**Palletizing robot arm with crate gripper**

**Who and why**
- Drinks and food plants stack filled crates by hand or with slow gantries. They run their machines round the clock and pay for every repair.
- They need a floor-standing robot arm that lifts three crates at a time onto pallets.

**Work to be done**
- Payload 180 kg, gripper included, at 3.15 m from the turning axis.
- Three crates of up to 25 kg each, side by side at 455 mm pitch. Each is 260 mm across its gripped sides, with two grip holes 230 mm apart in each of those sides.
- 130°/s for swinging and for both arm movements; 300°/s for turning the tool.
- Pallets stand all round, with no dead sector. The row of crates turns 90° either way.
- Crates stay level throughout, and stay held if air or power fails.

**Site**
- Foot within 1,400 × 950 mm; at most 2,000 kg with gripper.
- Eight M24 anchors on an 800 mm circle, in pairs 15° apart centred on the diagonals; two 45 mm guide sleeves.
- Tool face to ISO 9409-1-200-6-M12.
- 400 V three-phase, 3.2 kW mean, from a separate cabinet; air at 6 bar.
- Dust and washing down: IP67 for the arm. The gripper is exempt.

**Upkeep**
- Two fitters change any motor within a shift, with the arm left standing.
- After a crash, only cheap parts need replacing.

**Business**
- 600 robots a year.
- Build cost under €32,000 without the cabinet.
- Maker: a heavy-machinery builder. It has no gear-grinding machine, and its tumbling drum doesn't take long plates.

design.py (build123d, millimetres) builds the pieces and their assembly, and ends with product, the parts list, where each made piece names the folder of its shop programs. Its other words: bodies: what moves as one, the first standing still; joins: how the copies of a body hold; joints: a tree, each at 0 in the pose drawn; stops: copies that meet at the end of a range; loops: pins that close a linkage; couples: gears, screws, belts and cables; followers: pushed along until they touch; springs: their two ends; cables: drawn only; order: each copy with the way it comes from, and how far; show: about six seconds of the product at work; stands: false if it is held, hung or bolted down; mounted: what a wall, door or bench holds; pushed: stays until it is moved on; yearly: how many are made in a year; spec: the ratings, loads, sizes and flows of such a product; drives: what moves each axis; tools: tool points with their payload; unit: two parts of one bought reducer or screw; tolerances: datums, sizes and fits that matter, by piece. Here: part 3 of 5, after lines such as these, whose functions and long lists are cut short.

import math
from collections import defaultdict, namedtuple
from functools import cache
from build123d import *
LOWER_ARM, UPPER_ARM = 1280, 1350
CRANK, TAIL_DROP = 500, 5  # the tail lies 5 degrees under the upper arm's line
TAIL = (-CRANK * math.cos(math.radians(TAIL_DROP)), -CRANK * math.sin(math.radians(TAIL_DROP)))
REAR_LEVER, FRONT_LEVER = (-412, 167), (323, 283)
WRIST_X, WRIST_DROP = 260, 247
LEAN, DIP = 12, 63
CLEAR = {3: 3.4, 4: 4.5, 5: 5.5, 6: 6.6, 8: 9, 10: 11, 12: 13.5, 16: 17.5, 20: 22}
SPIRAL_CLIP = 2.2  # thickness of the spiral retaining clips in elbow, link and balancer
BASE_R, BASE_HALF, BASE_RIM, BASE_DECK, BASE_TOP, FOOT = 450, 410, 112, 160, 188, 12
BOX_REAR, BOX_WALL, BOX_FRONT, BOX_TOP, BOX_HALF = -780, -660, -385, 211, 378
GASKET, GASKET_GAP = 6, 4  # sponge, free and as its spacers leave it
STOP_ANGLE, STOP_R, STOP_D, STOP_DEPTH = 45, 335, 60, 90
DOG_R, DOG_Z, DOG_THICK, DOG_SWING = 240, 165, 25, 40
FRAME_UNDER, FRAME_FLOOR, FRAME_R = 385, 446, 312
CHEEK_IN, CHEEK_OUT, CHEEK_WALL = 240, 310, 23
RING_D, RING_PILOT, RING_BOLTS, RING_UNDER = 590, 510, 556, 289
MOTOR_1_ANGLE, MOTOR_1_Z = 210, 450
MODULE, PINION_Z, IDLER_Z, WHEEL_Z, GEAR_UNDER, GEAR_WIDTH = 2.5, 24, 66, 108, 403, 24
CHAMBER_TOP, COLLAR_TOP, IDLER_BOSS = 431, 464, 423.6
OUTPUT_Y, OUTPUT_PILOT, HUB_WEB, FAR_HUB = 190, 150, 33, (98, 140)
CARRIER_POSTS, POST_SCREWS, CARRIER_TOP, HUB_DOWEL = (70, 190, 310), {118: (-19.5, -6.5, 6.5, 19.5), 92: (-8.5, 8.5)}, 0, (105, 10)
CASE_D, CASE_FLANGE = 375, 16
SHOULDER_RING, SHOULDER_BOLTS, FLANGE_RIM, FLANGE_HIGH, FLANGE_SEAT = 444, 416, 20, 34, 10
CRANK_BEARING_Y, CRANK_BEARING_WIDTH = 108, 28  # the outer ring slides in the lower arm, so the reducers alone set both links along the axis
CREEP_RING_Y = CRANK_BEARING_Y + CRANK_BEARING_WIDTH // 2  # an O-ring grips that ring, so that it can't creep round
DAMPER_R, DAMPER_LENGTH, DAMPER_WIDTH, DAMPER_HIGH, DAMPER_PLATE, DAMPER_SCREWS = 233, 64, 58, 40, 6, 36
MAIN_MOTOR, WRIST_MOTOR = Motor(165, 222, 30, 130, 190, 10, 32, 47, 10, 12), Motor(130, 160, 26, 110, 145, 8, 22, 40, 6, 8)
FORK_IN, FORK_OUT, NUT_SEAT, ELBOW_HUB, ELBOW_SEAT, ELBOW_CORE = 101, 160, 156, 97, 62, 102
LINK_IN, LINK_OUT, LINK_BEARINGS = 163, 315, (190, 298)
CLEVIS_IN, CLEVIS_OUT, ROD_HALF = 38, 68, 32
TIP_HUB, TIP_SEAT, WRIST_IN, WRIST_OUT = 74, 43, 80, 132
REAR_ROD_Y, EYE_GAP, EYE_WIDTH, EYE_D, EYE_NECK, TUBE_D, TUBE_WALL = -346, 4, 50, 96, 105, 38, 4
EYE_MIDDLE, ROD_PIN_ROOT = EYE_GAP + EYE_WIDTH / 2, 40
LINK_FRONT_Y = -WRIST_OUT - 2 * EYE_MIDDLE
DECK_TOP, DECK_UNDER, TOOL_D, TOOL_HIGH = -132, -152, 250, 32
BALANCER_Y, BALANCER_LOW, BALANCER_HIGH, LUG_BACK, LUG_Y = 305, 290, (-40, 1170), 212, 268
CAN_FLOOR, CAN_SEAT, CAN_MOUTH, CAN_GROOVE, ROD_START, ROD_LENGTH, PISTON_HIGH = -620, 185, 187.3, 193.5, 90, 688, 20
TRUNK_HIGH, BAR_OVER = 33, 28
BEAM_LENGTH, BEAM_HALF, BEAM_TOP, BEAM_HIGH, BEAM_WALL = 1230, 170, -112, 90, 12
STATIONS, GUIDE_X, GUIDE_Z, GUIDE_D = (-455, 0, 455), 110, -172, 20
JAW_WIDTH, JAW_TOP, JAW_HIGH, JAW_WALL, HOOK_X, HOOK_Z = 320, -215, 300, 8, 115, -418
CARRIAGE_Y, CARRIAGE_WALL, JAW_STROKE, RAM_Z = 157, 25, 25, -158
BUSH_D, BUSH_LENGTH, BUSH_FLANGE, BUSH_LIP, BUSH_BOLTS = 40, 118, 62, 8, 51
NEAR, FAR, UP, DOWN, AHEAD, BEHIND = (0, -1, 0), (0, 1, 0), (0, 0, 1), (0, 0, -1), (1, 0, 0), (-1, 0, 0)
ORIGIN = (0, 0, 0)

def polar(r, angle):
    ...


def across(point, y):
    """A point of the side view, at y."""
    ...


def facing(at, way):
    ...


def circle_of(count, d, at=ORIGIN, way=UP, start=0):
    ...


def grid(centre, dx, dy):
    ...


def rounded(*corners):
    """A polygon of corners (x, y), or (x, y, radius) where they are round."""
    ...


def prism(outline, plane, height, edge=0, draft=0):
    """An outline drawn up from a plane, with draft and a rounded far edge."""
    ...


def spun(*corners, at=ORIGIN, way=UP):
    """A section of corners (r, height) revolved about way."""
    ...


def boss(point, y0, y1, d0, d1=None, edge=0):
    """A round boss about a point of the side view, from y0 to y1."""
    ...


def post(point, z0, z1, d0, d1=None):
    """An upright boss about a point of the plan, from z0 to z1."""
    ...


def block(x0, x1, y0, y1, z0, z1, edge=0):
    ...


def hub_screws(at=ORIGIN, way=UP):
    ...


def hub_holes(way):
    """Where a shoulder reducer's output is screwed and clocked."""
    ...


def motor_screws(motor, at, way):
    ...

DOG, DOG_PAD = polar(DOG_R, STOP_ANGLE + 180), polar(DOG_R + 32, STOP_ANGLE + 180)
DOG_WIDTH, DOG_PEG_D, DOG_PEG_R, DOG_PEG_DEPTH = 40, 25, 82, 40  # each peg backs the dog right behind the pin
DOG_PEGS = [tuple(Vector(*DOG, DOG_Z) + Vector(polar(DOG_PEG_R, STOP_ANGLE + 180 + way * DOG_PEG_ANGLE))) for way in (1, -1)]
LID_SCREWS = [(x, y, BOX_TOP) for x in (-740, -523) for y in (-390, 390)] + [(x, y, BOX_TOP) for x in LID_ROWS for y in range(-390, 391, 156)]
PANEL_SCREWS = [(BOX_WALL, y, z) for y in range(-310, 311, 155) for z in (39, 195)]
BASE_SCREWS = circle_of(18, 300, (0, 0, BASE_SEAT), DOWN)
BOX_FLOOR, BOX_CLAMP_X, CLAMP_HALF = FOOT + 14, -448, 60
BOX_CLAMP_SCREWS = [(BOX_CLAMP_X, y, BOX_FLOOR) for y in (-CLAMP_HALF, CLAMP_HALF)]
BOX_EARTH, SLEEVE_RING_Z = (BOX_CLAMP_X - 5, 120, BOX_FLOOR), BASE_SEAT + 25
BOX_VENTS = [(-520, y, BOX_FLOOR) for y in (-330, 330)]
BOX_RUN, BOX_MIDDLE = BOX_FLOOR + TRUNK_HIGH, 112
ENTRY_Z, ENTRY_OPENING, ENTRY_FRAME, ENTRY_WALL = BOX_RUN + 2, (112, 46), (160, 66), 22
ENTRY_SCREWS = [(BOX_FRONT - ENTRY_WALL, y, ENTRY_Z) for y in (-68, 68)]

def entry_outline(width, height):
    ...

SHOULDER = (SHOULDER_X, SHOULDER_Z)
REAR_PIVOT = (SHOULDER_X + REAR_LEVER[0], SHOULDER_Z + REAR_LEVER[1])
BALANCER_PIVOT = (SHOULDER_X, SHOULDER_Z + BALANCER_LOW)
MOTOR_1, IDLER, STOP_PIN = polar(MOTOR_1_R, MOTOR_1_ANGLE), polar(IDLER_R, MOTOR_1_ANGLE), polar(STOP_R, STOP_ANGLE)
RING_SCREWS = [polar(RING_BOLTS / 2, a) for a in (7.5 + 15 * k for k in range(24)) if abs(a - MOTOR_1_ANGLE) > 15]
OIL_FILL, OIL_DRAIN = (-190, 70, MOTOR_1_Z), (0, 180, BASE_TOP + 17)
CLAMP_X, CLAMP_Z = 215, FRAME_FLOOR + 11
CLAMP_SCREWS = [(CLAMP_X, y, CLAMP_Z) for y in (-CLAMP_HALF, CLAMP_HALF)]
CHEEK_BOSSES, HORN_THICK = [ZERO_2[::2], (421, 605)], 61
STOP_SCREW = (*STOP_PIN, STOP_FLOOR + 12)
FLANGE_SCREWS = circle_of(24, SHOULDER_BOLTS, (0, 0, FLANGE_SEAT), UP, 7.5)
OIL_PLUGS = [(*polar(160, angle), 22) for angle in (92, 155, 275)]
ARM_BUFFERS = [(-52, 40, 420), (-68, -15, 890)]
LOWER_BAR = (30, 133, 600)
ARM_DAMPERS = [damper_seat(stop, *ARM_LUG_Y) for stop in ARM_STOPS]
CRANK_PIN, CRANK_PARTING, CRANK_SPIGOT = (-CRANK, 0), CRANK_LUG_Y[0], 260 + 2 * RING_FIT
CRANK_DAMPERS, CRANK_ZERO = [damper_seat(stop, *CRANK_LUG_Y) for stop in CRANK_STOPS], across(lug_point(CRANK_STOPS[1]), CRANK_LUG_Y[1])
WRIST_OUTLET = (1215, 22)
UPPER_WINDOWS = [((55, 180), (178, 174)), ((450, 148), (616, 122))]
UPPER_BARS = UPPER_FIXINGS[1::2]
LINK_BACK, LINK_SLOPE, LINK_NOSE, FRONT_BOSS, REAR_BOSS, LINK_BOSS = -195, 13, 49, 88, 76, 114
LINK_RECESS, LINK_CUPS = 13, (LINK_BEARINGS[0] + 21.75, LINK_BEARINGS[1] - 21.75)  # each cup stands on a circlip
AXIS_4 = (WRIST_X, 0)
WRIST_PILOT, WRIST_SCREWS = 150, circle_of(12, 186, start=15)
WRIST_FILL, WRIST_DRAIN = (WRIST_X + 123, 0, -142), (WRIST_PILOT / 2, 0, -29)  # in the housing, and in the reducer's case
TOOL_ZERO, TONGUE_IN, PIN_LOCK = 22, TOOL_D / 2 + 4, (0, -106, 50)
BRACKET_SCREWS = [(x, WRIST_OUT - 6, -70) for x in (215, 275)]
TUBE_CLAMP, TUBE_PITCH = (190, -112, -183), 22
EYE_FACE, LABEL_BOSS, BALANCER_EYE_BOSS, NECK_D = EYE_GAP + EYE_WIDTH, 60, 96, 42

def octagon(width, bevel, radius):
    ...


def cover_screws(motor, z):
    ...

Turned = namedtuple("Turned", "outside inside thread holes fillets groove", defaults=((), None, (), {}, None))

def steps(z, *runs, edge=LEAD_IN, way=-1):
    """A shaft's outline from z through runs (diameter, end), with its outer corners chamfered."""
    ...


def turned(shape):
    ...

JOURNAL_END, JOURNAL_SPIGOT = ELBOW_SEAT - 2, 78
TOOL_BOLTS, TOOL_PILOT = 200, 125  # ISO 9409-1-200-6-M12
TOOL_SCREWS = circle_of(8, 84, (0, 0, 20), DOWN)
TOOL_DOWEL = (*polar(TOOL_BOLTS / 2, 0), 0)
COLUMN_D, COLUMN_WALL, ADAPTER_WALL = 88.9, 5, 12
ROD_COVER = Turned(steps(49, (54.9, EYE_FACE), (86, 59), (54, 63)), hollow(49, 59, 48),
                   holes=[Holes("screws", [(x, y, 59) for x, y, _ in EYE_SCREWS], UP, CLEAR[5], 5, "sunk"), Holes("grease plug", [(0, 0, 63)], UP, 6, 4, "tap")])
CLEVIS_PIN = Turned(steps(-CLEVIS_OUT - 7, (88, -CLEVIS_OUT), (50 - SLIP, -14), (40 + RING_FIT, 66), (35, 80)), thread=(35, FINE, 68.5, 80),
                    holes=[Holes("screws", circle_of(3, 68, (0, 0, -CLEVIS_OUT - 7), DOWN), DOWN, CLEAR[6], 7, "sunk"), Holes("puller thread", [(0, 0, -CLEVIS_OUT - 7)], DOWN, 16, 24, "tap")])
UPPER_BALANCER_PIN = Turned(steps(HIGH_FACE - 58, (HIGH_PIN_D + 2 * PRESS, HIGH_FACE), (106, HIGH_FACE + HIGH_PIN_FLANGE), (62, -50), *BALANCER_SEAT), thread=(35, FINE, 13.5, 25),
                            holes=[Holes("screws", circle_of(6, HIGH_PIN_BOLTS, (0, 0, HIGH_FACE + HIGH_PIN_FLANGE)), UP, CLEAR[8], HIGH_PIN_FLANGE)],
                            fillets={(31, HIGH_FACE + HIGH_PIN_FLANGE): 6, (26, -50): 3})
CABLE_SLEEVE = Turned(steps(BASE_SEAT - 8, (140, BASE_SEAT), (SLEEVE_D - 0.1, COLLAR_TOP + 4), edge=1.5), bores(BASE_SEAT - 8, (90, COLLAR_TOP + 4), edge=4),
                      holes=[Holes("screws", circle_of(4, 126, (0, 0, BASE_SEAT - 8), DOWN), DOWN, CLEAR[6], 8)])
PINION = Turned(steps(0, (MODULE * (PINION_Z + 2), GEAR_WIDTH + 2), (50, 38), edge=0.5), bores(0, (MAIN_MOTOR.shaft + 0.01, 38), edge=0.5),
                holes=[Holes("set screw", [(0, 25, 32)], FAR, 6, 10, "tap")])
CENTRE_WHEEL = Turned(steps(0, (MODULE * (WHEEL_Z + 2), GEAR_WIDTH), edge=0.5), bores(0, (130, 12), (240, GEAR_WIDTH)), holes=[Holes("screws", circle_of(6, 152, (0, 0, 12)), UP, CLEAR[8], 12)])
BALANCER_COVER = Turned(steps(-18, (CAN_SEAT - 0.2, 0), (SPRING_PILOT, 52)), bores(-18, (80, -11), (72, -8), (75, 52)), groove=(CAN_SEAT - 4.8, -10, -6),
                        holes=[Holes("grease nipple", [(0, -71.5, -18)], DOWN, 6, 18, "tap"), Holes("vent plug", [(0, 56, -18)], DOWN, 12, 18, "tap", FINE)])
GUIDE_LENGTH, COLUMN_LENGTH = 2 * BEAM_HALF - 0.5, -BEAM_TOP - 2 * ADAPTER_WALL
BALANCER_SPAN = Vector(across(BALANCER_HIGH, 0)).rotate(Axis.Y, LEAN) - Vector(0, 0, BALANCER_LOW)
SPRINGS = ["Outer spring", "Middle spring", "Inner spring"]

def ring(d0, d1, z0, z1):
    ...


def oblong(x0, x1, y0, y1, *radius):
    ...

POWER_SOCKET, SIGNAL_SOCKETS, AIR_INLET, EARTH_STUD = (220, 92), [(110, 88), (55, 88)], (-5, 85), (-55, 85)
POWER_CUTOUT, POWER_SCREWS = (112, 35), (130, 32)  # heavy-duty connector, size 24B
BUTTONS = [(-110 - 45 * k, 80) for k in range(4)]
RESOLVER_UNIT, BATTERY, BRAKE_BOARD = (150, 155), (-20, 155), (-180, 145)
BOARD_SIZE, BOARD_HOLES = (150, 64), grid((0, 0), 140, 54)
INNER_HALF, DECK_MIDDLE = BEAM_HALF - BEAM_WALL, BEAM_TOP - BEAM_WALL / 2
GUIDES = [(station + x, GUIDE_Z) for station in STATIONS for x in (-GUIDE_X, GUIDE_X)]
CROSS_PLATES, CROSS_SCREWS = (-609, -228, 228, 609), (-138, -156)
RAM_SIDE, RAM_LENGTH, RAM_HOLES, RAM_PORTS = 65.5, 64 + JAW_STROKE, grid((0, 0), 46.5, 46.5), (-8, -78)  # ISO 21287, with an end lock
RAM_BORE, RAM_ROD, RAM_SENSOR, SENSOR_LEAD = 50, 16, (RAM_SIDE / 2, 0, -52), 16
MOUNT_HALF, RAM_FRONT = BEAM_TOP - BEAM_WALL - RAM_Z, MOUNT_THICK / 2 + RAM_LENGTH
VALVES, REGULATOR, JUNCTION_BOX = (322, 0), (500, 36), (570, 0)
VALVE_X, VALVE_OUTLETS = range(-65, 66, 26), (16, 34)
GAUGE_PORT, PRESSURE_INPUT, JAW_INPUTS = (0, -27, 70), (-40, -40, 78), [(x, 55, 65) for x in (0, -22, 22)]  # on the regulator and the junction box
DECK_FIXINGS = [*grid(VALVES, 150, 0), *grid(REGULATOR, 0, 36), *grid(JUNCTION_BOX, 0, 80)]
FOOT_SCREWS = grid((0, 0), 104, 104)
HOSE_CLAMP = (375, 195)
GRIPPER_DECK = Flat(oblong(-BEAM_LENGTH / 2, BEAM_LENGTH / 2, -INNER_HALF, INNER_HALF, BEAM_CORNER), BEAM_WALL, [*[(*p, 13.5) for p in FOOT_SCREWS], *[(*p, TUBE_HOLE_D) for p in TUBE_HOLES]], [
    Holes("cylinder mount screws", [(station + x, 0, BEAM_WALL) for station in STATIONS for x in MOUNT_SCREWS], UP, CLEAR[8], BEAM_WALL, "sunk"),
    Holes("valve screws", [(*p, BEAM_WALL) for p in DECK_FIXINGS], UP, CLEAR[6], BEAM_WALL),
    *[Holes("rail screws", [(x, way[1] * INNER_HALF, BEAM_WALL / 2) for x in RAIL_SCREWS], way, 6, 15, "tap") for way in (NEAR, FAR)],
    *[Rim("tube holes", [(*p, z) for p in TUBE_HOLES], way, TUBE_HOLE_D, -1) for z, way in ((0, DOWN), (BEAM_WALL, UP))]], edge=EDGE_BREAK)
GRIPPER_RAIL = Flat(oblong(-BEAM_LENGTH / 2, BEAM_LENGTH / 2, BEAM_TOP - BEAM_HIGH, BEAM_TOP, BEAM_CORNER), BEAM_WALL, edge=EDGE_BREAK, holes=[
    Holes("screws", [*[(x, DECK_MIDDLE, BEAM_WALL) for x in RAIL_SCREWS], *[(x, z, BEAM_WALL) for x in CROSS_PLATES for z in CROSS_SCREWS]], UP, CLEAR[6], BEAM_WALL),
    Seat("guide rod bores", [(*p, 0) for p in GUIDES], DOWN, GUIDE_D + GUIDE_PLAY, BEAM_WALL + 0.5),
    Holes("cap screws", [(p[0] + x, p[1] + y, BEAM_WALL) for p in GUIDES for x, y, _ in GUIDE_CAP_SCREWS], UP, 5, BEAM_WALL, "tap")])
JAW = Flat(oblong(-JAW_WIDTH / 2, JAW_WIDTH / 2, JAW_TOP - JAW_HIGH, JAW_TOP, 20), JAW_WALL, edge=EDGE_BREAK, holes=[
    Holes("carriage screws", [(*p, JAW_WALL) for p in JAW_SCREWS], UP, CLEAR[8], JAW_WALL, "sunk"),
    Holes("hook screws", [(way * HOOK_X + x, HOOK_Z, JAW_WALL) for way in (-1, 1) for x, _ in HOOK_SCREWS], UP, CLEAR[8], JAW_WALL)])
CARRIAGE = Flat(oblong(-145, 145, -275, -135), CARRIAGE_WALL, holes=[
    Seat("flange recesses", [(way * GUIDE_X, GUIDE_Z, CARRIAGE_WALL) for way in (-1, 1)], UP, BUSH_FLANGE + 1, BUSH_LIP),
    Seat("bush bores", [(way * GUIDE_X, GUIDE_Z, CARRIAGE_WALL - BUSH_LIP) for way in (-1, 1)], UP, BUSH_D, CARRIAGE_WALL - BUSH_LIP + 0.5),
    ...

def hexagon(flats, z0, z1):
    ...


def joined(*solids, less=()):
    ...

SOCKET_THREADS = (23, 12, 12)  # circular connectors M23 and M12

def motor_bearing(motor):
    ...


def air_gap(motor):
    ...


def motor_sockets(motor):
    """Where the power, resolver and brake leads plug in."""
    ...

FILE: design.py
def make_motor_housing(motor):
    half, pilot, (shaft, seat, _) = motor.side / 2, motor.pilot / 2, motor_bearing(motor)
    bore = half - 12
    with BuildPart() as housing:
        with BuildSketch():
            add(octagon(motor.side, motor.side / 7, 8))
            with PolarLocations(motor.bolts / 2 + 6, 4, 45):
                SlotOverall(2.2 * motor.screw + 12, 2.2 * motor.screw, mode=Mode.SUBTRACT)
        extrude(amount=motor.length)
        with BuildSketch():
            RectangleRounded(motor.side, motor.side, 14)
            with PolarLocations(motor.bolts / 2, 4, 45):
                Circle(motor.screw / 2 + 1, mode=Mode.SUBTRACT)
        extrude(amount=14)
        add(spun((0, -8), (pilot - 0.02, -8), (pilot - 0.02, -6), (pilot - 2, -6), (pilot - 2, -2.6), (pilot - 0.02, -2.6), (pilot - 0.02, 0), (0, 0)))
        add(block(-42, 42, -half - 14, -half + 4, motor.length - 37, motor.length - 1, 3))
        add(spun((0, -8), (shaft / 2 + 0.5, -8), (shaft / 2 + 0.5, 4), (seat / 2, 4), (seat / 2, 22), (bore, 22), (bore, motor.length - 70), (seat / 2, motor.length - 70),
                 (seat / 2, motor.length - 52), (bore, motor.length - 52), (bore, motor.length), (0, motor.length)), mode=Mode.SUBTRACT)
        add([post(p, motor.length - 14, motor.length, 5) for p in cover_screws(motor, 0)], mode=Mode.SUBTRACT)
        add([boss((x, z), y, y + 12, d) for (x, y, z), d in zip(motor_sockets(motor), SOCKET_THREADS)], mode=Mode.SUBTRACT)
    return housing.part


def make_motor_stator(motor):
    a, b, end = air_gap(motor) / 2 + 0.5, motor.side / 2 - 12, motor.length - 77
    return spun((a, 30), (a + 3, 30), (a + 3, 24, 3), (b - 3, 24, 3), (b - 3, 30), (b, 30), (b, end), (b - 3, end), (b - 3, end + 6, 3), (a + 3, end + 6, 3), (a + 3, end), (a, end))


def make_motor_rotor(motor):
    shaft = turned(Turned(steps(-motor.reach, (motor.shaft, -9), (motor_bearing(motor)[0], 30), (air_gap(motor) - 1, motor.length - 77), (motor_bearing(motor)[0], motor.length - 22), (20, motor.length - 3), edge=0.5)))
    return joined(shaft, block(0, motor.shaft / 2 + 0.3 * motor.key, -motor.key / 2, motor.key / 2, 2 - motor.reach, -12),
                  less=[post(ORIGIN, -motor.reach, 2 * motor.centre - motor.reach, motor.centre)])


def make_motor_brake(motor):
    a, b = motor_bearing(motor)[0] / 2 + 0.3, motor.side / 2 - 18
    return spun((a, 0), (b, 0), (b, 5), (b - 6, 5), (b - 6, 10), (b, 10), (b, 26), (a, 26))


def make_resolver():
    return spun((19, 0), (27, 0), (27, 22), (10.4, 22), (10.4, 6), (19, 6))


def cycloid_stage(d, z0, z1, crank_r, gear_d, gear_z):
    """Two cycloid discs on three eccentric shafts with their spur gears."""
    middle = (z0 + z1) / 2
    cranks = [polar(crank_r, angle) for angle in (10, 130, 250)]
    return [post((1.5, 0), z0 + 1, middle - 0.5, d), post((-1.5, 0), middle + 0.5, z1 - 1, d),
            *[post(p, z0 - 1, gear_z[1], d / 8) for p in cranks], *[post(p, *gear_z, gear_d) for p in cranks],
            *[post(polar(crank_r, angle), z0 - 1, z1 + 1, d / 6) for angle in CARRIER_POSTS]]


def grooved_pilot(d, z, cord=3):
    """Corners of a pilot, 7 high, with the groove for its O-ring."""
    r, root = d / 2 - 0.04, d / 2 - cord + 0.5
    return (r, z), (r, z + 1.7), (root, z + 1.7), (root, z + 5.7), (r, z + 5.7), (r, z + 7)


def make_waist_reducer_case():
    with BuildPart() as case:
        add(spun((190, 225), (207, 225), (226, 280), (226, RING_UNDER), (RING_D / 2, RING_UNDER, 4), (RING_D / 2, FRAME_UNDER), *grooved_pilot(RING_PILOT, FRAME_UNDER),
                 (235, FRAME_UNDER + 7), (225, 373), (190, 373), (190, 345), (178, 345), (178, 265), (190, 265)))
        with BuildSketch(Plane.XY.offset(RING_UNDER)):
            with PolarLocations(RING_BOLTS / 2 + 12, 24, 7.5):
                SlotOverall(48, 24)
        extrude(amount=FRAME_UNDER - RING_UNDER - 18, mode=Mode.SUBTRACT)
        add([post(p, RING_UNDER, FRAME_UNDER, CLEAR[12]) for p in RING_SCREWS], mode=Mode.SUBTRACT)
        with Locations((0, 0, 320)):
            with PolarLocations(RING_D / 2, 24):
                Cylinder(5, 30, rotation=(0, 90, 0), mode=Mode.SUBTRACT)  # for stops that narrow the range
    return case.part


def make_waist_reducer_output():
    return joined(spun((0, BASE_TOP - 7), *grooved_pilot(240, BASE_TOP - 7), (182, BASE_TOP), (182, 223), (175, 223), (175, 237), (160, 237), (160, 265), (0, 265)),
                  *cycloid_stage(350, 265, 345, 120, 68, (376, 390)), post(ORIGIN, 345, 373, 320),
                  less=[post(ORIGIN, 170, 400, 138), post(ORIGIN, 355, 373, 144), post(ORIGIN, 357, 373, 150), [post(p, BASE_TOP, BASE_TOP + 30, 16) for p in BASE_SCREWS],
                        spun((0, -120), (6, -120), (6, -15), (10, -15), (10, 0), (14, 0), (14, 5), (0, 5), at=OIL_DRAIN, way=FAR)])


def make_waist_reducer_input():
    return joined(spun((56.5, 357), (60, 357), (60, 373), (63, 373), (63, 374), (85, 374), (85, GEAR_UNDER), (64.98, GEAR_UNDER), (64.98, GEAR_UNDER + 8), (56.5, GEAR_UNDER + 8)),
                  less=[[post(p, GEAR_UNDER - 17, GEAR_UNDER, 8) for p in CENTRE_WHEEL.holes[0].spots]])


def make_shoulder_reducer_case():
    body = CASE_D / 2 - 0.06
    return joined(spun((165, -100), (body, -100, 2), (body, 0), (220, 0), (220, CASE_FLANGE), *grooved_pilot(CASE_D, CASE_FLANGE), (165, CASE_FLANGE + 7), (165, -14), (153, -14), (153, -64), (165, -64)),
                  less=[[post(p, 0, CASE_FLANGE, CLEAR[12]) for p in FLANGE_SCREWS]])


def make_shoulder_reducer_output():
    face, pilot = OUTPUT_Y - CHEEK_OUT, OUTPUT_PILOT / 2 - 0.02
    return joined(spun((0, face - 8), (pilot, face - 8, 1), (pilot, face), (150, face), (150, -88), (135, -88), (135, -64), (0, -64)),
                  *cycloid_stage(300, -64, -14, 86, 120, (12, 22)), post(ORIGIN, -14, CARRIER_TOP, 270), [post(p, -65, -13, 24) for p in hub_screws()],
                  less=[post(ORIGIN, -64, 30, 52), [post(p, face, CARRIER_TOP, CLEAR[16]) for p in hub_screws()], post(polar(*HUB_DOWEL), face, face + 9, 12.3)])

def make_wrist_reducer_case():
    return joined(spun((66, -55), (WRIST_PILOT / 2, -55), (WRIST_PILOT / 2, -20), (100.5, -20), (100.5, 0), *grooved_pilot(124, 0, 2.5), (54, 7), (54, -2), (66, -2), (66, -20), (61, -20), (61, -35), (66, -35)),
                  less=[[post(p, -20, 0, CLEAR[8]) for p in WRIST_SCREWS], spun((0, -16), (4, -16), (4, -11), (5, -11), (5, 1), (0, 1), at=WRIST_DRAIN, way=AHEAD)])


WRIST_OUTPUT = TOOL_HIGH - WRIST_DROP - DECK_UNDER


def make_wrist_reducer_output():
    return joined(spun((0, WRIST_OUTPUT - 6), (24.98, WRIST_OUTPUT - 6), (24.98, WRIST_OUTPUT), (58, WRIST_OUTPUT), (58, -47), (54, -47), (54, -35), (0, -35)),
                  *cycloid_stage(117, -35, -20, 36, 36, (-7, -3)), post(ORIGIN, -20, -8, 108),
                  less=[post(ORIGIN, -38, 0, 36), [post(p, WRIST_OUTPUT, WRIST_OUTPUT + 21, 10) for p in TOOL_SCREWS]])


def make_input_gear(motor, d):
    return joined(post(ORIGIN, -motor.reach - 8, -10, d), less=[post(ORIGIN, -motor.reach, -9, motor.shaft + 0.01), post(ORIGIN, -motor.reach - 8, -9, CLEAR[motor.centre]),
                                                               block(0, motor.shaft / 2 + 0.33 * motor.key, -motor.key / 2, motor.key / 2, -motor.reach, -9)])


def make_damper():
    holes = grid((0, 0), DAMPER_SCREWS, 0)
    return joined(prism(rounded(*oblong(-DAMPER_LENGTH / 2, DAMPER_LENGTH / 2, -DAMPER_WIDTH / 2, DAMPER_WIDTH / 2, 5)), Plane.XY, DAMPER_HIGH, 3),
                  less=[[post(p, 0, DAMPER_PLATE, CLEAR[8]) for p in holes], [post(p, DAMPER_PLATE, DAMPER_HIGH, 14) for p in holes]])


def make_buffer():
    return spun((0, -20), (5, -20), (5, 0), (25, 0), (23, 22, 5), (0, 22))


def make_power_socket():
    x, y = (size / 2 - 1 for size in POWER_CUTOUT)
    return joined(block(-70, 70, -21.5, 21.5, 0, 8), block(-60, 60, -21.5, 21.5, 0, 29), block(-x, x, -y, y, -18, 2, 2),
                  less=[block(-x, x, -y, y, 16, 32, 2), [post(p, 0, 8, 4) for p in grid((0, 0), *POWER_SCREWS)]])


def make_panel_fitting(thread, collar, high, bore):
    """A round socket, air inlet or button, held in the plate by its nut."""
    return spun((0, -22), (thread / 2, -22), (thread / 2, 0), (collar / 2, 0), (collar / 2, 3), (thread / 2, 3), (thread / 2, high), (bore / 2, high), (bore / 2, 4), (0, 4))


def socket(at, way, lead=8):
    """The collar of a keyed socket, or of a push-in fitting."""
    return spun((lead / 2, -3), (lead / 2 + 3, -3), (lead / 2 + 3, 8), (lead / 2 + 1, 8), at=at, way=way)


def make_housed_unit(size, screws, d, sockets=()):
    """A boxed unit with two tapped holes in its back, and sockets on its front."""
    return joined(block(-size[0] / 2, size[0] / 2, -size[1] / 2, size[1] / 2, 0, size[2], 2), *[socket((*p, size[2]), UP) for p in sockets],
                  less=[[post(p, 0, 16, d) for p in grid((0, 0), *screws)]])


def lead_bores(height=0):
    """One bore along x for each lead of the harness."""
    return [spun((0, -20), (d / 2, -20), (d / 2, 20), (0, 20), at=(0, v, height + u), way=AHEAD) for u, v, d in BUNDLE]


def make_harness_block():
    return joined(block(-10, 10, -40, 40, -20, BAR_OVER + 8, 3), less=[lead_bores(), boss((0, BAR_OVER), -50, 50, 9.4)])


def make_harness_bar(length):
    return joined(post(ORIGIN, -length, 0, 10), less=[block(-6, 6, -0.8, 0.8, -3, 1)])


def make_cable_entry_frame():
    return joined(prism(entry_outline(*ENTRY_FRAME), Plane.YZ, -19, 2), less=[lead_bores(BOX_RUN), [blind_hole((0, y, z), AHEAD, CLEAR[8], 19) for _, y, z in ENTRY_SCREWS]])


def make_vent_plug():
    return joined(hexagon(17, 0, 7), post(ORIGIN, -10, 0, 12))


def make_harness_clamp():
    return joined(block(-12, 12, -72, 72, 0, 8), block(-12, 12, -48, 48, 0, 62, 4), less=[lead_bores(TRUNK_HIGH), [post((0, y), 0, 8, CLEAR[8]) for _, y, _ in CLAMP_SCREWS]])


def make_hose_clamp():
    return joined(block(-16, 16, -45, 45, 0, 22), boss((0, 42), -48, 48, 60), less=[boss((0, 42), -50, 50, 48), [post(p, 0, 14, 6) for p in grid((0, 0), 0, 60)]])


def make_tube_clamp():
    ways = [spun((0, -25), (5.2, -25), (5.2, 25), (0, 25), at=(0, y, 13), way=AHEAD) for _, y in grid((0, 0), 0, TUBE_PITCH)]
    return joined(block(-20, 20, -22, 22, 0, 24, 2), less=[ways, post(ORIGIN, 0, 24, CLEAR[6])])


def make_valve_terminal():
    """Each valve has both its outlets on the side of its own cylinder."""
    outlets = [socket((x, way[1] * 55, z), way, 6) for x, way in zip(VALVE_X, 3 * (NEAR, FAR)) for z in VALVE_OUTLETS]
    return joined(make_housed_unit((170, 110, 50), (150, 0), 6), *[block(x - 11, x + 11, -45, 45, 45, 150 - 20 * (k % 2), 2) for k, x in enumerate(VALVE_X)],
                  outlets, socket((VALVE_X[0], 0, 150), UP), socket((85, -30, 25), AHEAD), socket((85, 30, 25), AHEAD, 10))


def blind_hole(at, way, d, depth):
    return spun((0, -depth), (d / 2, -depth), (d / 2, 0), (0, 0), at=at, way=way)


def make_air_regulator():
    return joined(make_housed_unit((44, 54, 85), (0, 36), 6), spun((0, 80), (18, 80), (18, 200, 4), (12, 205), (12, 235, 4), (0, 235)), less=[blind_hole(GAUGE_PORT, NEAR, 10, 11)])


def make_pressure_sensor():
    return joined(hexagon(19, 0, 7), spun((0, -8), (5, -8), (5, 7), (9, 7), (9, 30, 2), (0, 30)))


def make_junction_box():
    return joined(make_housed_unit((80, 110, 95), (0, 80), 6), ring(48, 58, 90, 110), socket((-40, -30, 50), BEHIND), socket(PRESSURE_INPUT, BEHIND, 4),
                  [socket((x, way[1] * y, z), way, 4) for x, y, z in JAW_INPUTS for way in (NEAR, FAR)])


def make_ram_body():
    half = RAM_SIDE / 2
    lock = spun((0, 0), (14, 0), (14, 22, 2), (0, 22), at=(-half, 0, 18 - RAM_LENGTH), way=BEHIND)
    return joined(block(-half, half, -half, half, -RAM_LENGTH, 0, 2), lock, *[spun((0, 0), (6, 0), (6, 12), (3, 12), (3, 3), (0, 3), at=(half, 0, z), way=AHEAD) for z in RAM_PORTS],
                  less=[post(ORIGIN, -30 - JAW_STROKE, -15, RAM_BORE), post(ORIGIN, -15, 0, RAM_ROD + 0.1), [post(p, -RAM_LENGTH, 0, 6.8) for p in RAM_HOLES], blind_hole(RAM_SENSOR, AHEAD, 3, 6.5)])


RAM_TIP = CARRIAGE_Y - CARRIAGE_WALL - RAM_FRONT


def make_ram_rod():
    return joined(post(ORIGIN, -30, -15, RAM_BORE - 0.1), post(ORIGIN, -16, RAM_TIP, RAM_ROD), less=[post(ORIGIN, RAM_TIP - 20, RAM_TIP, 10)])


def make_jaw_sensor():
    return joined(block(-5, 5, -6, SENSOR_LEAD + 8, 0, 7, 1), less=[post(ORIGIN, 0, 7, CLEAR[3])])


# ---------------------------------------------------------------- where the links stand
WORLD = Location()
AT_SHOULDER = Pos(across(SHOULDER, 0))
AT_LOWER = AT_SHOULDER * Rot(0, LEAN, 0)
AT_CRANK = AT_SHOULDER * Rot(0, DIP - TAIL_DROP, 0)
AT_LINK = Pos((AT_LOWER * Pos(0, 0, LOWER_ARM)).position)
AT_UPPER = AT_LINK * Rot(0, DIP, 0)
AT_PARALLEL = Pos((AT_CRANK * Pos(-CRANK, 0, 0)).position) * Rot(0, LEAN, 0)
AT_WRIST = Pos((AT_UPPER * Pos(UPPER_ARM, 0, 0)).position)
AT_TOOL = AT_WRIST * Pos(WRIST_X, 0, -WRIST_DROP)
AT_PISTON = Pos(across(BALANCER_PIVOT, BALANCER_Y)) * Rot(0, math.degrees(math.atan2(BALANCER_SPAN.X, BALANCER_SPAN.Z)), 0)
AT_CAN = AT_PISTON * Pos(0, 0, BALANCER_SPAN.length)
AT_PANEL = Plane((BOX_WALL - GASKET_GAP, 0, 0), x_dir=NEAR, z_dir=BEHIND).location
AT_REAR_ROD = Pos(across(REAR_PIVOT, 0)) * Rot(0, LEAN - 90, 0)
AT_FRONT_ROD = AT_LINK * Pos(across(FRONT_LEVER, 0)) * Rot(0, DIP, 0)
FLIP = Rot(180, 0, 0)

PLACES, BODIES, JOINS = defaultdict(list), defaultdict(list), []


def on(frame, at, way):
    return frame * facing(at, way).location


def up(z):
    return Pos(0, 0, z)


def point(frame, at=ORIGIN):
    return [round(v, 4) for v in (frame * Pos(at)).position]


def heading(frame, way=UP):
    return [round(b - a, 6) for a, b in zip(frame.position, (frame * Pos(way)).position)]


def place(piece, body, *frames):
    """Sets copies of a piece on a body, and gives their names."""
    names = [f"{piece}-{len(PLACES[piece]) + k + 1}" for k in range(len(frames))]
    PLACES[piece] += frames
    BODIES[body] += names
    return names


def join(copies, other, how="press"):
    JOINS.extend([copy, other, how] for copy in copies)
    return copies


def put(copies, frame=WORLD, way=UP, travel=120):
    return {"put": copies, "from": heading(frame, way), "travel": travel}


def fit(piece, body, frame, way=UP, travel=120, to=None, how="press"):
    copies = place(piece, body, frame)
    return put(join(copies, to, how) if to else copies, frame, way, travel)


def locked(screw):
    return f"{screw}, thread lock"


def screws(piece, body, frame, spots, way=UP, lift=0):
    return put(place(locked(piece), body, *[on(frame, spot, way) * up(lift) for spot in spots]), frame, way, int(piece.split("x")[-1]) + 30)


def group(name, inner, frame=WORLD, way=UP, travel=300):
    return [{"group": name, "steps": inner}, put([f"@{name}"], frame, way, travel)]


def bearing(piece, frame, housing, shaft):
    """Both rings; housing and shaft are each a body and, if the ring is pressed to it, a copy."""
    rings = []
    for part, (body, *seat) in (("outer ring", housing), ("inner ring", shaft)):
        copies = place(f"{piece} {part}", body, frame)
        rings += join(copies, seat[0]) if seat else copies
    return rings


def input_gear_steps(piece, screw, motor, frame, rotor):
    return [fit(piece, rotor, frame, DOWN), screws(screw, rotor, frame, [(0, 0, -motor.reach - 8)], DOWN)]


def harness_steps(bar, body, frame, spot, turn, way_out):
    """A block on the harness, and the bar that is screwed into it through the arm's far wall."""
    rod = place(locked(bar), body, on(frame, spot, FAR))
    block_at = frame * Pos(spot[0], 0, spot[2]) * Rot(0, -turn, 0) * up(-BAR_OVER)
    return [{"put": join(place("Harness block", body, block_at), rod[0]), "path": [heading(frame, move) for move in way_out]}, put(rod, way=FAR, travel=180)]


def motor_steps(kind, motor, frame, body, rotor, gear_steps):
    """A motor with its gear and O-ring, its flange screws, its sealed cover and its plugs."""
    unit = [*place(f"{kind} housing", body, frame), *place(f"{kind} stator", body, frame), *place(f"{kind} brake", body, frame * up(motor.length - 52)),
            *place(f"{kind} resolver", body, frame * up(motor.length - 26)), *place(f"{kind} rotor", rotor, frame)]
    for z in (4, motor.length - 70):
        unit += bearing(f"{kind} bearing", frame * up(z), [body], [rotor])
    cover, screw = ("Motor cover", "Screw M5x40") if motor == MAIN_MOTOR else ("Wrist motor cover", "Screw M5x35")
    return [*group(f"{rotor} motor", [put(unit), fit(f"{kind} O-ring", body, frame * up(-4.3), DOWN), *gear_steps], frame),
            screws(f"Screw M{motor.screw}x25", body, frame, motor_screws(motor, (0, 0, 14), UP)), fit(f"{cover} O-ring", body, frame * up(motor.length + 0.8), travel=40),
            fit(cover, body, frame * up(motor.length), travel=40), screws(screw, body, frame, cover_screws(motor, motor.length + motor.cover - 1)),
            *[fit(plug, body, on(frame, at, NEAR), travel=15) for plug, at in zip(("Power plug", "Signal plug", "Signal plug"), motor_sockets(motor))]]


def reducer(kind, frame, case, output, bearings, seal):
    unit = [*place(f"{kind} reducer case", case, frame), *place(f"{kind} reducer output", output, frame), *place(f"{kind} reducer seal", case, frame * up(seal))]
    for z in bearings:
        unit += bearing(f"{kind} main bearing", frame * up(z), [case], [output])
    return unit


# The pins of the levelling rods, in the order of their fitting: body, casting, its thickness, and the pin's place
RodPivot = namedtuple("RodPivot", "body casting thick frame")
ROD_PIVOTS = {"Rod pin-1": RodPivot("frame", "Frame-1", HORN_THICK, on(AT_REAR_ROD, (0, REAR_ROD_Y, 0), NEAR)),
              "Rod pin-2": RodPivot("wrist", "Tilt housing-1", WRIST_OUT - WRIST_IN, on(AT_FRONT_ROD, (UPPER_ARM, -WRIST_OUT, 0), NEAR)),
              "Rod pin-3": RodPivot("link", "Link-1", LINK_NOSE, on(AT_FRONT_ROD, (0, LINK_FRONT_Y, 0), FAR)),
              "Rod pin-4": RodPivot("link", "Link-1", HORN_THICK, on(AT_REAR_ROD, (LOWER_ARM, REAR_ROD_Y, 0), NEAR))}


def rod_pin_steps(pin):
    """Pressed into its casting on the bench, and screwed from behind."""
    body, casting, thick, frame = ROD_PIVOTS[pin]
    return [fit("Rod pin", body, frame, to=casting), screws("Sunk screw M10x35", body, frame, [(0, 0, -thick)], DOWN)]


def base_steps():
    dog = Pos(*DOG, DOG_Z) * Rot(0, 0, STOP_ANGLE + 180)
    base = [put(place("Base", "base", WORLD)), fit("Sleeve O-ring", "base", up(SLEEVE_RING_Z)),
            put(join(place("Dog peg", "base", *[Pos(p) * up(-DOG_PEG_DEPTH) for p in DOG_PEGS]), "Base-1"), travel=50),
            fit("Stop dog", "stop dog", dog), fit("Dog bush", "base", dog, travel=40), screws("Screw M16x55", "base", dog, [(0, 0, DOG_THICK + 5)])]
    return [*group("base", base, way=DOWN), screws("Screw M16x70", "base", WORLD, BASE_SCREWS, DOWN), fit("Cable sleeve", "base", WORLD, DOWN, 480),
            screws("Screw M6x20", "base", WORLD, CABLE_SLEEVE.holes[0].spots, DOWN)]


def waist_steps():
    """Built with the frame upside down, the base last, so that a straight driver reaches both rings of screws."""
    base, idler, low_pin = base_steps(), Pos(*IDLER, GEAR_UNDER), on(AT_PISTON, ORIGIN, FAR)
    centre = place("Waist reducer input", "axis 1 wheel", WORLD) + bearing("Waist input bearing", up(357), ["base"], ["axis 1 wheel"])
    gearing = [put(reducer("Waist", WORLD, "frame", "base", (237, 345), 225) + centre), fit("Waist output O-ring", "base", up(BASE_TOP - 3.3), DOWN),
               fit("Oil plug", "base", on(WORLD, OIL_DRAIN, FAR)), fit("Waist O-ring", "frame", up(FRAME_UNDER + 3.7)), fit("Centre wheel", "axis 1 wheel", up(GEAR_UNDER)),
               screws("Screw M8x25", "axis 1 wheel", up(GEAR_UNDER), CENTRE_WHEEL.holes[0].spots)]
    gear_steps = [fit("Idler gear", "axis 1 idler", idler),
                  put(bearing("Idler bearing", idler, ["axis 1 idler", "Idler gear-1"], ["frame", "Idler pin-1"]), way=DOWN)]
    foot = [put(place("Frame", "frame", WORLD)), {"group": "idler", "steps": gear_steps},
            {"put": ["@idler"], "path": [[0, 0, -4], [*polar(-110, MOTOR_1_ANGLE), 0], [0, 0, -150]]},
            fit("Idler pin", "frame", Pos(*IDLER, 0), DOWN, to="Frame-1"), fit("Stop pin", "frame", Pos(*STOP_PIN, 0), DOWN),
            {"put": place(locked("Screw M12x30"), "frame", Pos(STOP_SCREW)), "path": [[0, 0, 60], [0, -STOP_PIN[1], 0], [0, 0, 700]]}, *rod_pin_steps("Rod pin-1"),
            fit("Lower balancer pin", "frame", low_pin, to="Frame-1"), screws("Sunk screw M10x35", "frame", WORLD, [across(BALANCER_PIVOT, LUG_BACK)], NEAR),
            *group("waist reducer", gearing, way=DOWN), screws("Screw M12x40", "frame", WORLD, [(*p, FRAME_UNDER - 18) for p in RING_SCREWS], DOWN) | {"travel": 130}, *base]
    pinion = AT_MOTOR_1 * up(-MAIN_MOTOR.reach)
    pinion_steps = [fit("Pinion", "axis 1 rotor", pinion, DOWN), screws("Set screw M6x8", "axis 1 rotor", pinion, PINION.holes[0].spots, FAR, -1)]
    return [*group("foot", foot),
            fit("Sleeve seal", "frame", up(COLLAR_TOP) * FLIP, DOWN, 40, "Frame-1"), fit("Oil plug", "frame", Pos(OIL_FILL)),
            *motor_steps("Main motor", MAIN_MOTOR, AT_MOTOR_1, "frame", "axis 1 rotor", pinion_steps),
            fit("Harness clamp", "frame", Pos(CLAMP_X, 0, CLAMP_Z)), screws("Screw M8x20", "frame", WORLD, CLAMP_SCREWS, lift=8)]


def damper_steps(body, frame, seats):
    return [step for seat in (frame * plane.location for plane in seats)
            for step in (fit("Damper", body, seat, travel=40), screws("Screw M8x20", body, seat, [(*p, DAMPER_PLATE) for p in grid((0, 0), DAMPER_SCREWS, 0)]))]


def shoulder_steps():
    def dowel(body, frame, way, link):
        return fit("Hub dowel", body, on(frame, hub_holes(way)[1].spots[0], way) * up(-13), travel=30, to=link)

    crank = [put(place("Crank", "crank", AT_CRANK)), put(bearing("Crank bearing", on(AT_SHOULDER, (0, CRANK_BEARING_Y, 0), FAR), ["lower arm", "Crank bearing O-ring-1"], ["crank", "Crank-1"]), way=NEAR),
             *damper_steps("crank", AT_CRANK, CRANK_DAMPERS), dowel("crank", AT_CRANK, FAR, "Crank-1")]
    arm = [put(place("Lower arm", "lower arm", AT_LOWER)), *harness_steps("Long harness bar", "lower arm", AT_LOWER, LOWER_BAR, 90, [(0, 0, 800)]),
           put(place("Buffer", "lower arm", *[on(AT_LOWER, p, BEHIND) for p in ARM_BUFFERS]), AT_LOWER, BEHIND), *damper_steps("lower arm", AT_LOWER, ARM_DAMPERS),
           dowel("lower arm", AT_LOWER, NEAR, "Lower arm-1"), fit("Crank bearing O-ring", "lower arm", on(AT_SHOULDER, (0, CREEP_RING_Y, 0), FAR), to="Lower arm-1"), *group("crank", crank, way=FAR)]
    order = group("lower arm", arm, travel=700)
    for body, rotor, frame, way in (("lower arm", "axis 2 rotor", AT_LOWER, NEAR), ("crank", "axis 3 rotor", AT_CRANK, FAR)):
        seat = CHEEK_SEATS[way]
        unit = reducer("Shoulder", seat, "frame", body, (-88, -14), -100)
        output = PLACES["Shoulder reducer output"][-1] = on(frame, (0, way[1] * CHEEK_OUT, 0), way)
        flange = seat * up(CASE_FLANGE)
        motor = flange * up(FLANGE_HIGH)
        through = place("Hub screw", body, *[output * Pos(p) for p in hub_screws((0, 0, CARRIER_TOP))])  # 300 N m, before the motor flange covers them
        order += [put(unit, seat, travel=200), put(through, seat, travel=190), fit("Shoulder O-ring", "frame", flange * up(3.7)),
                  fit("Motor flange", "frame", flange), screws("Screw M12x50", "frame", flange, FLANGE_SCREWS),
                  put(place("Oil plug", "frame", *[flange * Pos(p) for p in OIL_PLUGS[:2]]), flange), fit("Drain coupling", "frame", flange * Pos(OIL_PLUGS[2])),
                  *motor_steps("Main motor", MAIN_MOTOR, motor, "frame", rotor, input_gear_steps("Shoulder input gear", "Screw M12x25", MAIN_MOTOR, motor, rotor))]
    return order


def elbow_steps():
    arm = [put(place("Upper arm", "upper arm", AT_UPPER))]
    for (x, z), (out_x, out_z) in zip(UPPER_BARS, (UPPER_WINDOWS[1][0], WRIST_OUTLET)):
        arm += harness_steps("Harness bar", "upper arm", AT_UPPER, (x, 76, z), 0, [(out_x + 12 - x, 0, out_z + 20 - z), (0, 140, 0)])
    for way, journal in ((NEAR, "Link journal-1"), (FAR, "Far journal-1")):
        hub, tip = on(AT_LINK, ORIGIN, way), on(AT_WRIST, ORIGIN, way)
        arm += [fit("Elbow circlip", "upper arm", hub * up(ELBOW_SEAT - SPIRAL_CLIP), to="Upper arm-1", how="snap"), fit("Wrist circlip", "upper arm", tip * up(TIP_SEAT - 2.5), to="Upper arm-1", how="snap"),
                put(bearing("Elbow bearing", hub * up(ELBOW_SEAT), ["upper arm", "Upper arm-1"], ["lower arm", journal]), hub),
                fit("Elbow seal", "upper arm", hub * up(ELBOW_HUB - 0.5) * FLIP, DOWN, to="Upper arm-1"),
                put(bearing("Wrist bearing", tip * up(TIP_SEAT), ["upper arm", "Upper arm-1"], ["wrist", "Wrist pin-1"]), tip),
                fit("Wrist seal", "upper arm", tip * up(TIP_HUB - 1) * FLIP, DOWN, to="Upper arm-1")]
    near, far = on(AT_LINK, ORIGIN, NEAR), on(AT_LINK, ORIGIN, FAR)
    return [*group("upper arm", arm, AT_UPPER, travel=400), fit("Link journal", "lower arm", near, travel=260, to="Lower arm-1"),
            fit("Elbow shim", "lower arm", far * up(JOURNAL_END - 1)), fit("Far journal", "lower arm", far, to="Lower arm-1"),
            *[fit("Ring nut", "lower arm", end * up(NUT_SEAT), travel=160) for end in (near, far)],
            screws("Screw M20x100", "lower arm", far, [(0, 0, 150)]), fit("Elbow cap", "lower arm", far, to="Lower arm-1")]


def link_steps():
    """The link takes the front rod on the bench, and goes on with it."""
    near = on(AT_LINK, ORIGIN, NEAR)
    outer, link = LINK_BEARINGS[1], [put(place("Link", "link", AT_LINK))]
    for cup in (near * up(LINK_CUPS[0]) * FLIP, near * up(LINK_CUPS[1])):
        link += [fit("Link circlip", "link", cup * up(-SPIRAL_CLIP), to="Link-1", how="snap"), put(bearing("Link bearing", cup, ["link", "Link-1"], ["lower arm", "Link journal-1"]), cup)]
    link += [fit("Link seal", "link", near * up(LINK_IN + 15), DOWN, to="Link-1"), *rod_pin_steps("Rod pin-3"), *rod_pin_steps("Rod pin-4")]
    rod, covers = levelling_rod_steps("front rod", "Front rod tube", ["Rod pin-3", "Rod pin-2"])
    return [*group("link", [*link, rod, put(["@front rod"], way=FAR), *covers[0]], near), *covers[1],
            fit("Link shim", "lower arm", near * up(outer - 1)), fit("End washer", "lower arm", near * up(outer)), screws("Screw M12x30", "lower arm", near, [(0, 0, outer + 7)]),
            fit("Link cap", "link", near, to="Link-1")]


def spherical_steps(frame, housing, shaft):
    return [put(bearing("Spherical bearing", frame, housing, shaft), frame), fit("Bearing circlip", housing[0], frame * up(14.05), to=housing[1], how="snap")]


def parallel_rod_steps():
    ends = [("crank", on(AT_CRANK, across(CRANK_PIN, 0), FAR)), ("upper arm", on(AT_UPPER, across(TAIL, 0), FAR))]
    rod, pins = [put(place("Parallel rod", "parallel rod", AT_PARALLEL))], []
    for k, (body, frame) in enumerate(ends, 1):
        rod += spherical_steps(frame, ["parallel rod", "Parallel rod-1"], [body, f"Clevis pin-{k}"])
        rod += [fit("Thrust washer", "parallel rod", face, travel=30, to="Parallel rod-1") for face in (frame, frame * FLIP)]
        pins += [fit("Clevis pin", body, frame, DOWN, 160), screws("Sunk screw M6x16", body, frame, CLEVIS_PIN.holes[0].spots, DOWN),
                 fit("Clevis sleeve", body, frame, travel=80), fit("Pin nut", body, frame * up(CLEVIS_OUT + 1), travel=30)]
    return [*group("parallel rod", rod, AT_PARALLEL, BEHIND), *pins]


def wrist_steps():
    deck, pivot = AT_WRIST * Pos(*AXIS_4, DECK_UNDER), on(AT_WRIST, ORIGIN, FAR)
    bracket = on(AT_WRIST, (0, WRIST_OUT, 0), NEAR)
    clamp = bracket * Pos(*HOSE_CLAMP, 0) * FLIP
    gearing = [put(reducer("Wrist", deck, "wrist", "tool", (-47, -20), -55)), fit("Wrist O-ring", "wrist", deck * up(3.7)),
               fit("Wrist oil plug", "wrist", on(deck, WRIST_DRAIN, AHEAD), travel=60)]
    holder = [fit("Hose bracket", "wrist", bracket), fit("Hose clamp", "wrist", clamp), screws("Screw M6x16", "wrist", bracket, [(*p, 6) for p in grid(HOSE_CLAMP, 0, 60)])]
    wrist = [put(place("Tilt housing", "wrist", AT_WRIST)), *rod_pin_steps("Rod pin-2"), *group("wrist reducer", gearing, way=DOWN),
             screws("Screw M8x30", "wrist", deck, WRIST_SCREWS, DOWN, 20), fit("Wrist oil plug", "wrist", on(AT_WRIST, WRIST_FILL, AHEAD), travel=30),
             fit("Tool flange", "tool", AT_TOOL, DOWN), screws("Screw M10x30", "tool", AT_TOOL, TOOL_SCREWS, DOWN),
             *motor_steps("Wrist motor", WRIST_MOTOR, AT_MOTOR_4, "wrist", "axis 4 rotor", input_gear_steps("Wrist input gear", "Screw M8x20", WRIST_MOTOR, AT_MOTOR_4, "axis 4 rotor")),
             *group("hose holder", holder, way=FAR), screws("Screw M8x20", "wrist", AT_WRIST, BRACKET_SCREWS, FAR, 6),
             fit("Tube clamp", "wrist", on(AT_WRIST, TUBE_CLAMP, NEAR)), screws("Screw M6x35", "wrist", AT_WRIST, [TUBE_CLAMP], NEAR, 24)]
    return [*group("wrist", wrist, AT_UPPER, AHEAD, 500), fit("Wrist pin", "wrist", pivot, DOWN, 290, "Tilt housing-1"), fit("Wrist sleeve", "wrist", pivot),
            fit("Pin nut", "wrist", pivot * up(WRIST_OUT - 3)), fit("Wrist cap", "wrist", pivot, to="Tilt housing-1"), screws("Set screw M10x20", "wrist", AT_WRIST, [PIN_LOCK], lift=-5)]


def levelling_rod_steps(body, tube, pins):
    """The rod with its seals and bearings, and for each end what closes it once the nut has drawn it onto its pin."""
    weldment, fittings, covers = [put(place(tube, body, on(ROD_PIVOTS[pins[0]].frame, (0, 0, EYE_MIDDLE), AHEAD)))], [], []
    for k, pin in enumerate(pins):
        holder, pivot = ROD_PIVOTS[pin].body, ROD_PIVOTS[pin].frame * Rot(0, 0, 180 * k)
        weldment.append(fit("Rod eye", body, pivot, BEHIND, to=f"{tube}-1", how="weld"))  # butted, in a jig whose two pins keep the bores parallel
        eye = weldment[-1]["put"][0]
        fittings += [fit("Rod seal", body, pivot * up(EYE_GAP + 1), DOWN, to=eye), *[put(bearing("Rod bearing", pivot * seat, [body, eye], [holder, pin]), pivot) for seat in (up(14), up(48) * FLIP)]]
        covers.append([fit("Rod nut", holder, pivot * up(48), travel=40), fit("Rod shim", body, pivot * up(48)), fit("Rod cover O-ring", body, pivot * up(EYE_FACE - 0.575)),
                       fit("Rod cover", body, pivot), screws("Sunk screw M5x12", body, pivot, ROD_COVER.holes[0].spots), screws("Set screw M6x5", body, pivot, ROD_COVER.holes[1].spots)])
    return {"group": body, "steps": weldment + fittings}, covers


def rear_rod_steps():
    rod, covers = levelling_rod_steps("rear rod", "Rear rod tube", ["Rod pin-1", "Rod pin-4"])
    return [rod, put(["@rear rod"], way=NEAR), *covers[0], *covers[1]]


def balancer_steps():
    top, bottom = on(AT_CAN, ORIGIN, FAR), on(AT_PISTON, ORIGIN, FAR)
    rod, piston, floor = AT_PISTON * up(ROD_START), AT_PISTON * up(ROD_START + ROD_LENGTH), AT_CAN * up(CAN_FLOOR)
    plunger = [fit("Piston rod", "balancer rod", rod), fit("Balancer piston", "balancer rod", piston), screws("Screw M20x50", "balancer rod", piston, [(0, 0, PISTON_HIGH)]),
               {"put": place("Piston guide strip", "balancer rod", piston * up(5.1)), "in_place": "wound"}]
    cover = [fit("Balancer cover", "balancer", floor), fit("Balancer bush", "balancer", floor * up(-8), to="Balancer cover-1"),
             fit("Rod wiper", "balancer", floor * up(-11) * FLIP, to="Balancer cover-1"), fit("Grease nipple", "balancer", on(floor, BALANCER_COVER.holes[0].spots[0], DOWN)),
             fit("Vent plug", "balancer", on(floor, BALANCER_COVER.holes[1].spots[0], DOWN)), fit("Balancer O-ring", "balancer", floor * up(-8))]
    can = [fit("Balancer head", "balancer", AT_CAN), fit("Balancer can", "balancer", AT_CAN, DOWN, to="Balancer head-1", how="weld"),
           *group("plunger", plunger, AT_CAN, DOWN, 650), *[fit(spring, "balancer", floor, DOWN, 720) for spring in SPRINGS],
           *group("balancer cover", cover, AT_CAN, DOWN), fit("Balancer circlip", "balancer", floor * up(-18 - SPIRAL_CLIP), DOWN, 200, "Balancer can-1", "snap"),
           fit(locked("Eye stud"), "balancer rod", rod * up(28), DOWN), fit("Balancer eye", "balancer rod", AT_PISTON, DOWN),
           *spherical_steps(top, ["balancer", "Balancer head-1"], ["lower arm", "Upper balancer pin-1"]),
           *spherical_steps(bottom, ["balancer rod", "Balancer eye-1"], ["frame", "Lower balancer pin-1"])]
    high_pin = on(AT_LOWER, across(BALANCER_HIGH, BALANCER_Y), FAR)
    return [fit("Upper balancer pin", "lower arm", high_pin, to="Lower arm-1"), screws("Screw M8x30", "lower arm", high_pin, UPPER_BALANCER_PIN.holes[0].spots), *group("balancer", can, way=FAR),
            fit("Pin nut", "lower arm", top * up(14)), fit("Pin nut", "frame", bottom * up(14))]


def connector_box_steps():
    def outside(spots):
        return [AT_PANEL * Pos(*p, 3) for p in spots]

    def inside(spots, depth=0):
        return [AT_PANEL * Pos(*p, -depth) * FLIP for p in spots]

    def from_inside(piece, frames):
        return put(place(piece, "base", *frames), AT_PANEL, DOWN)

    def from_outside(piece, spots):
        return put(place(piece, "base", *outside(spots)), AT_PANEL)

    posts = [(BRAKE_BOARD[0] + x, BRAKE_BOARD[1] + y) for x, y in BOARD_HOLES]
    plate = [fit("Connector plate", "base", AT_PANEL), from_outside("Power socket", [POWER_SOCKET]), from_inside("Sealing screw M4x10", inside(grid(POWER_SOCKET, *POWER_SCREWS))),
             from_outside("Signal socket", SIGNAL_SOCKETS), from_outside("Air inlet", [AIR_INLET]), from_inside("Socket nut", inside([*SIGNAL_SOCKETS, AIR_INLET])),
             from_outside("Brake release button", BUTTONS), from_inside("Button nut", inside(BUTTONS)),
             from_inside("Earth screw", inside([EARTH_STUD])), from_outside("Earth nut", [EARTH_STUD]),
             from_inside("Resolver measurement unit", inside([RESOLVER_UNIT])), from_inside("Backup battery", inside([BATTERY])),
             from_outside("Sealing screw M5x12", grid(RESOLVER_UNIT, 160, 0) + grid(BATTERY, 70, 0)),
             from_inside("Brake board standoff", inside(posts)), from_outside("Sealing screw M3x8", posts),
             from_inside("Brake release board", inside([BRAKE_BOARD], 15)), from_inside("Sealing screw M3x8", inside(posts, 16.6))]
    squeeze = (GASKET - GASKET_GAP) / 2
    return [fit("Cable entry frame", "base", Pos(BOX_FRONT - ENTRY_WALL, 0, 0), travel=220), screws("Screw M8x30", "base", WORLD, ENTRY_SCREWS, BEHIND, 19),
            fit("Harness clamp", "base", Pos(BOX_CLAMP_X, 0, BOX_FLOOR), travel=220), {**screws("Screw M8x20", "base", WORLD, BOX_CLAMP_SCREWS, lift=8), "travel": 220},
            put(place("Vent plug", "base", *map(Pos, BOX_VENTS)), travel=220), fit("Earth lug", "base", Pos(BOX_EARTH), travel=220), fit("Base earth screw", "base", Pos(BOX_EARTH) * up(1.5), travel=220),
            fit("Plate gasket", "base", AT_PANEL * up(squeeze - GASKET)), put(place("Gasket spacer", "base", *[on(WORLD, p, BEHIND) for p in PANEL_SCREWS]), way=BEHIND),
            *group("connector plate", plate, AT_PANEL), from_outside("Sealing screw M6x16", [(y, z) for _, y, z in PANEL_SCREWS]),
            fit("Lid gasket", "base", up(BOX_TOP - squeeze), travel=60), put(place("Gasket spacer", "base", *map(Pos, LID_SCREWS)), travel=60),
            fit("Box lid", "base", up(BOX_TOP + GASKET_GAP), travel=60), put(place("Sealing screw M6x16", "base", *[Pos(p) * up(GASKET_GAP + 3) for p in LID_SCREWS]), travel=46)]

def gripper_steps():
    deck, foot = AT_TOOL * up(BEAM_TOP - BEAM_WALL), AT_TOOL * up(BEAM_TOP)
    adapter = [fit("Adapter flange", "tool", AT_TOOL), fit("Adapter column", "tool", foot * up(ADAPTER_WALL), DOWN, to="Adapter flange-1", how="weld"),
               fit("Adapter foot", "tool", foot, DOWN, to="Adapter column-1", how="weld")]  # TIG fillets
    order = [fit("Gripper deck", "tool", deck), put(place("Cylinder mount", "tool", *[AT_TOOL * Pos(x, 0, RAM_Z) for x in STATIONS]), way=DOWN),
             screws("Sunk screw M8x25", "tool", deck, GRIPPER_DECK.holes[0].spots),
             *[fit(piece, "tool", foot * Pos(*p, 0)) for piece, p in (("Valve terminal", VALVES), ("Air regulator", REGULATOR), ("Junction box", JUNCTION_BOX))],
             screws("Screw M6x25", "tool", deck, [(*p, 0) for p in DECK_FIXINGS], DOWN), fit("Pressure sensor", "tool", on(foot * Pos(*REGULATOR, 0), GAUGE_PORT, NEAR), travel=30)]
    for k, (jaw, frame) in enumerate(JAWS.items()):
        front = frame * Pos(0, RAM_Z, RAM_FRONT)
        ram = front * Rot(0, 0, 180 * k)  # all ports look forward
        cylinder = [put(place("Jaw cylinder body", "tool", ram) + place("Jaw cylinder rod", jaw, ram)),
                    fit("Jaw sensor", "tool", on(ram, RAM_SENSOR, AHEAD), travel=30), screws("Screw M3x12", "tool", ram, [RAM_SENSOR], AHEAD, 7)]
        order += [*group(f"{jaw} cylinder", cylinder, way=DOWN, travel=120), screws("Screw M6x100", "tool", front, [(x, y, 0) for x, y in RAM_HOLES if x == y])]
    recesses, _, bush_screws, _, ram_screw, _ = CARRIAGE.holes
    for jaw, frame in JAWS.items():
        slide = frame * up(CARRIAGE_Y - CARRIAGE_WALL)
        bushes = place("Guide bush", jaw, *[slide * Pos(p) for p in recesses.spots])
        order += [fit("Carriage", jaw, slide), put(bushes, frame, travel=150), screws("Screw M5x16", jaw, slide, bush_screws.spots, lift=BUSH_LIP - 5), screws("Screw M10x30", jaw, slide, ram_screw.spots)]
    order += [put(place("Cross plate", "tool", *[on(AT_TOOL, (x - BEAM_WALL / 2, 0, 0), AHEAD) for x in CROSS_PLATES]), way=DOWN),
              put(place("Guide rod", "tool", *[on(AT_TOOL, across(p, GUIDE_LENGTH / 2), NEAR) for p in GUIDES]), way=NEAR, travel=360)]
    for turn in (0, 180):
        rail = on(AT_TOOL * Rot(0, 0, turn), (0, -INNER_HALF, 0), NEAR)
        order += [fit("Gripper rail", "tool", rail), screws("Screw M6x25", "tool", rail, GRIPPER_RAIL.holes[0].spots),
                  put(place("Guide cap", "tool", *[rail * Pos(*p, BEAM_WALL) for p in GUIDES]), rail), screws("Screw M5x16", "tool", rail, GRIPPER_RAIL.holes[2].spots, lift=6)]
    for jaw, frame in JAWS.items():
        plate = frame * up(CARRIAGE_Y)
        hooks = place("Jaw hook", jaw, *[plate * Pos(x, HOOK_Z, 0) * Rot(0, 180, 0) for x in (-HOOK_X, HOOK_X)])
        order += [fit("Jaw", jaw, plate), screws("Sunk screw M8x25", jaw, plate, JAW.holes[0].spots), put(hooks, way=DOWN), screws("Screw M8x20", jaw, plate, JAW.holes[1].spots)]
    return [fit("Tool dowel", "tool", AT_TOOL * Pos(TOOL_DOWEL) * up(-7), DOWN, to="Tool flange-1"), *group("adapter", adapter, way=DOWN, travel=40),
            screws("Screw M12x30", "tool", AT_TOOL, circle_of(6, TOOL_BOLTS, (0, 0, -ADAPTER_WALL), DOWN, 30), DOWN),
            *group("gripper", order, way=NEAR, travel=400), screws("Screw M12x25", "tool", deck, [(*p, 0) for p in FOOT_SCREWS], DOWN)]


AT_MOTOR_1 = Pos(*MOTOR_1, MOTOR_1_Z) * Rot(0, 0, 90)
AT_MOTOR_4 = AT_WRIST * Pos(*AXIS_4, DECK_TOP) * Rot(0, 0, 180)
CHEEK_SEATS = {NEAR: on(AT_SHOULDER, (0, -CHEEK_OUT, 0), NEAR), FAR: on(AT_SHOULDER, (0, CHEEK_OUT, 0), FAR) * Rot(0, 0, 180)}
JAWS = {f"jaw {2 * k + j + 1}": on(AT_TOOL * Pos(x, 0, 0) * Rot(0, 0, 180 * j), ORIGIN, NEAR) for k, x in enumerate(STATIONS) for j in (0, 1)}
ORDER = [*waist_steps(), *shoulder_steps(), *elbow_steps(), *parallel_rod_steps(), *wrist_steps(), *link_steps(), *rear_rod_steps(),
         *balancer_steps(), *connector_box_steps(), *gripper_steps()]


# ---------------------------------------------------------------- list of pieces
ORANGE, STEEL, ALLOY, BLACK = "#ee5f22 paint", "ground steel", "anodised aluminium", "blackened steel"
IRON, SHAFT_STEEL, GEAR_STEEL, ALUMINIUM = "ductile iron", "alloy steel 42CrMo4", "case-hardening steel 16MnCr5", "aluminium 6061-T6"
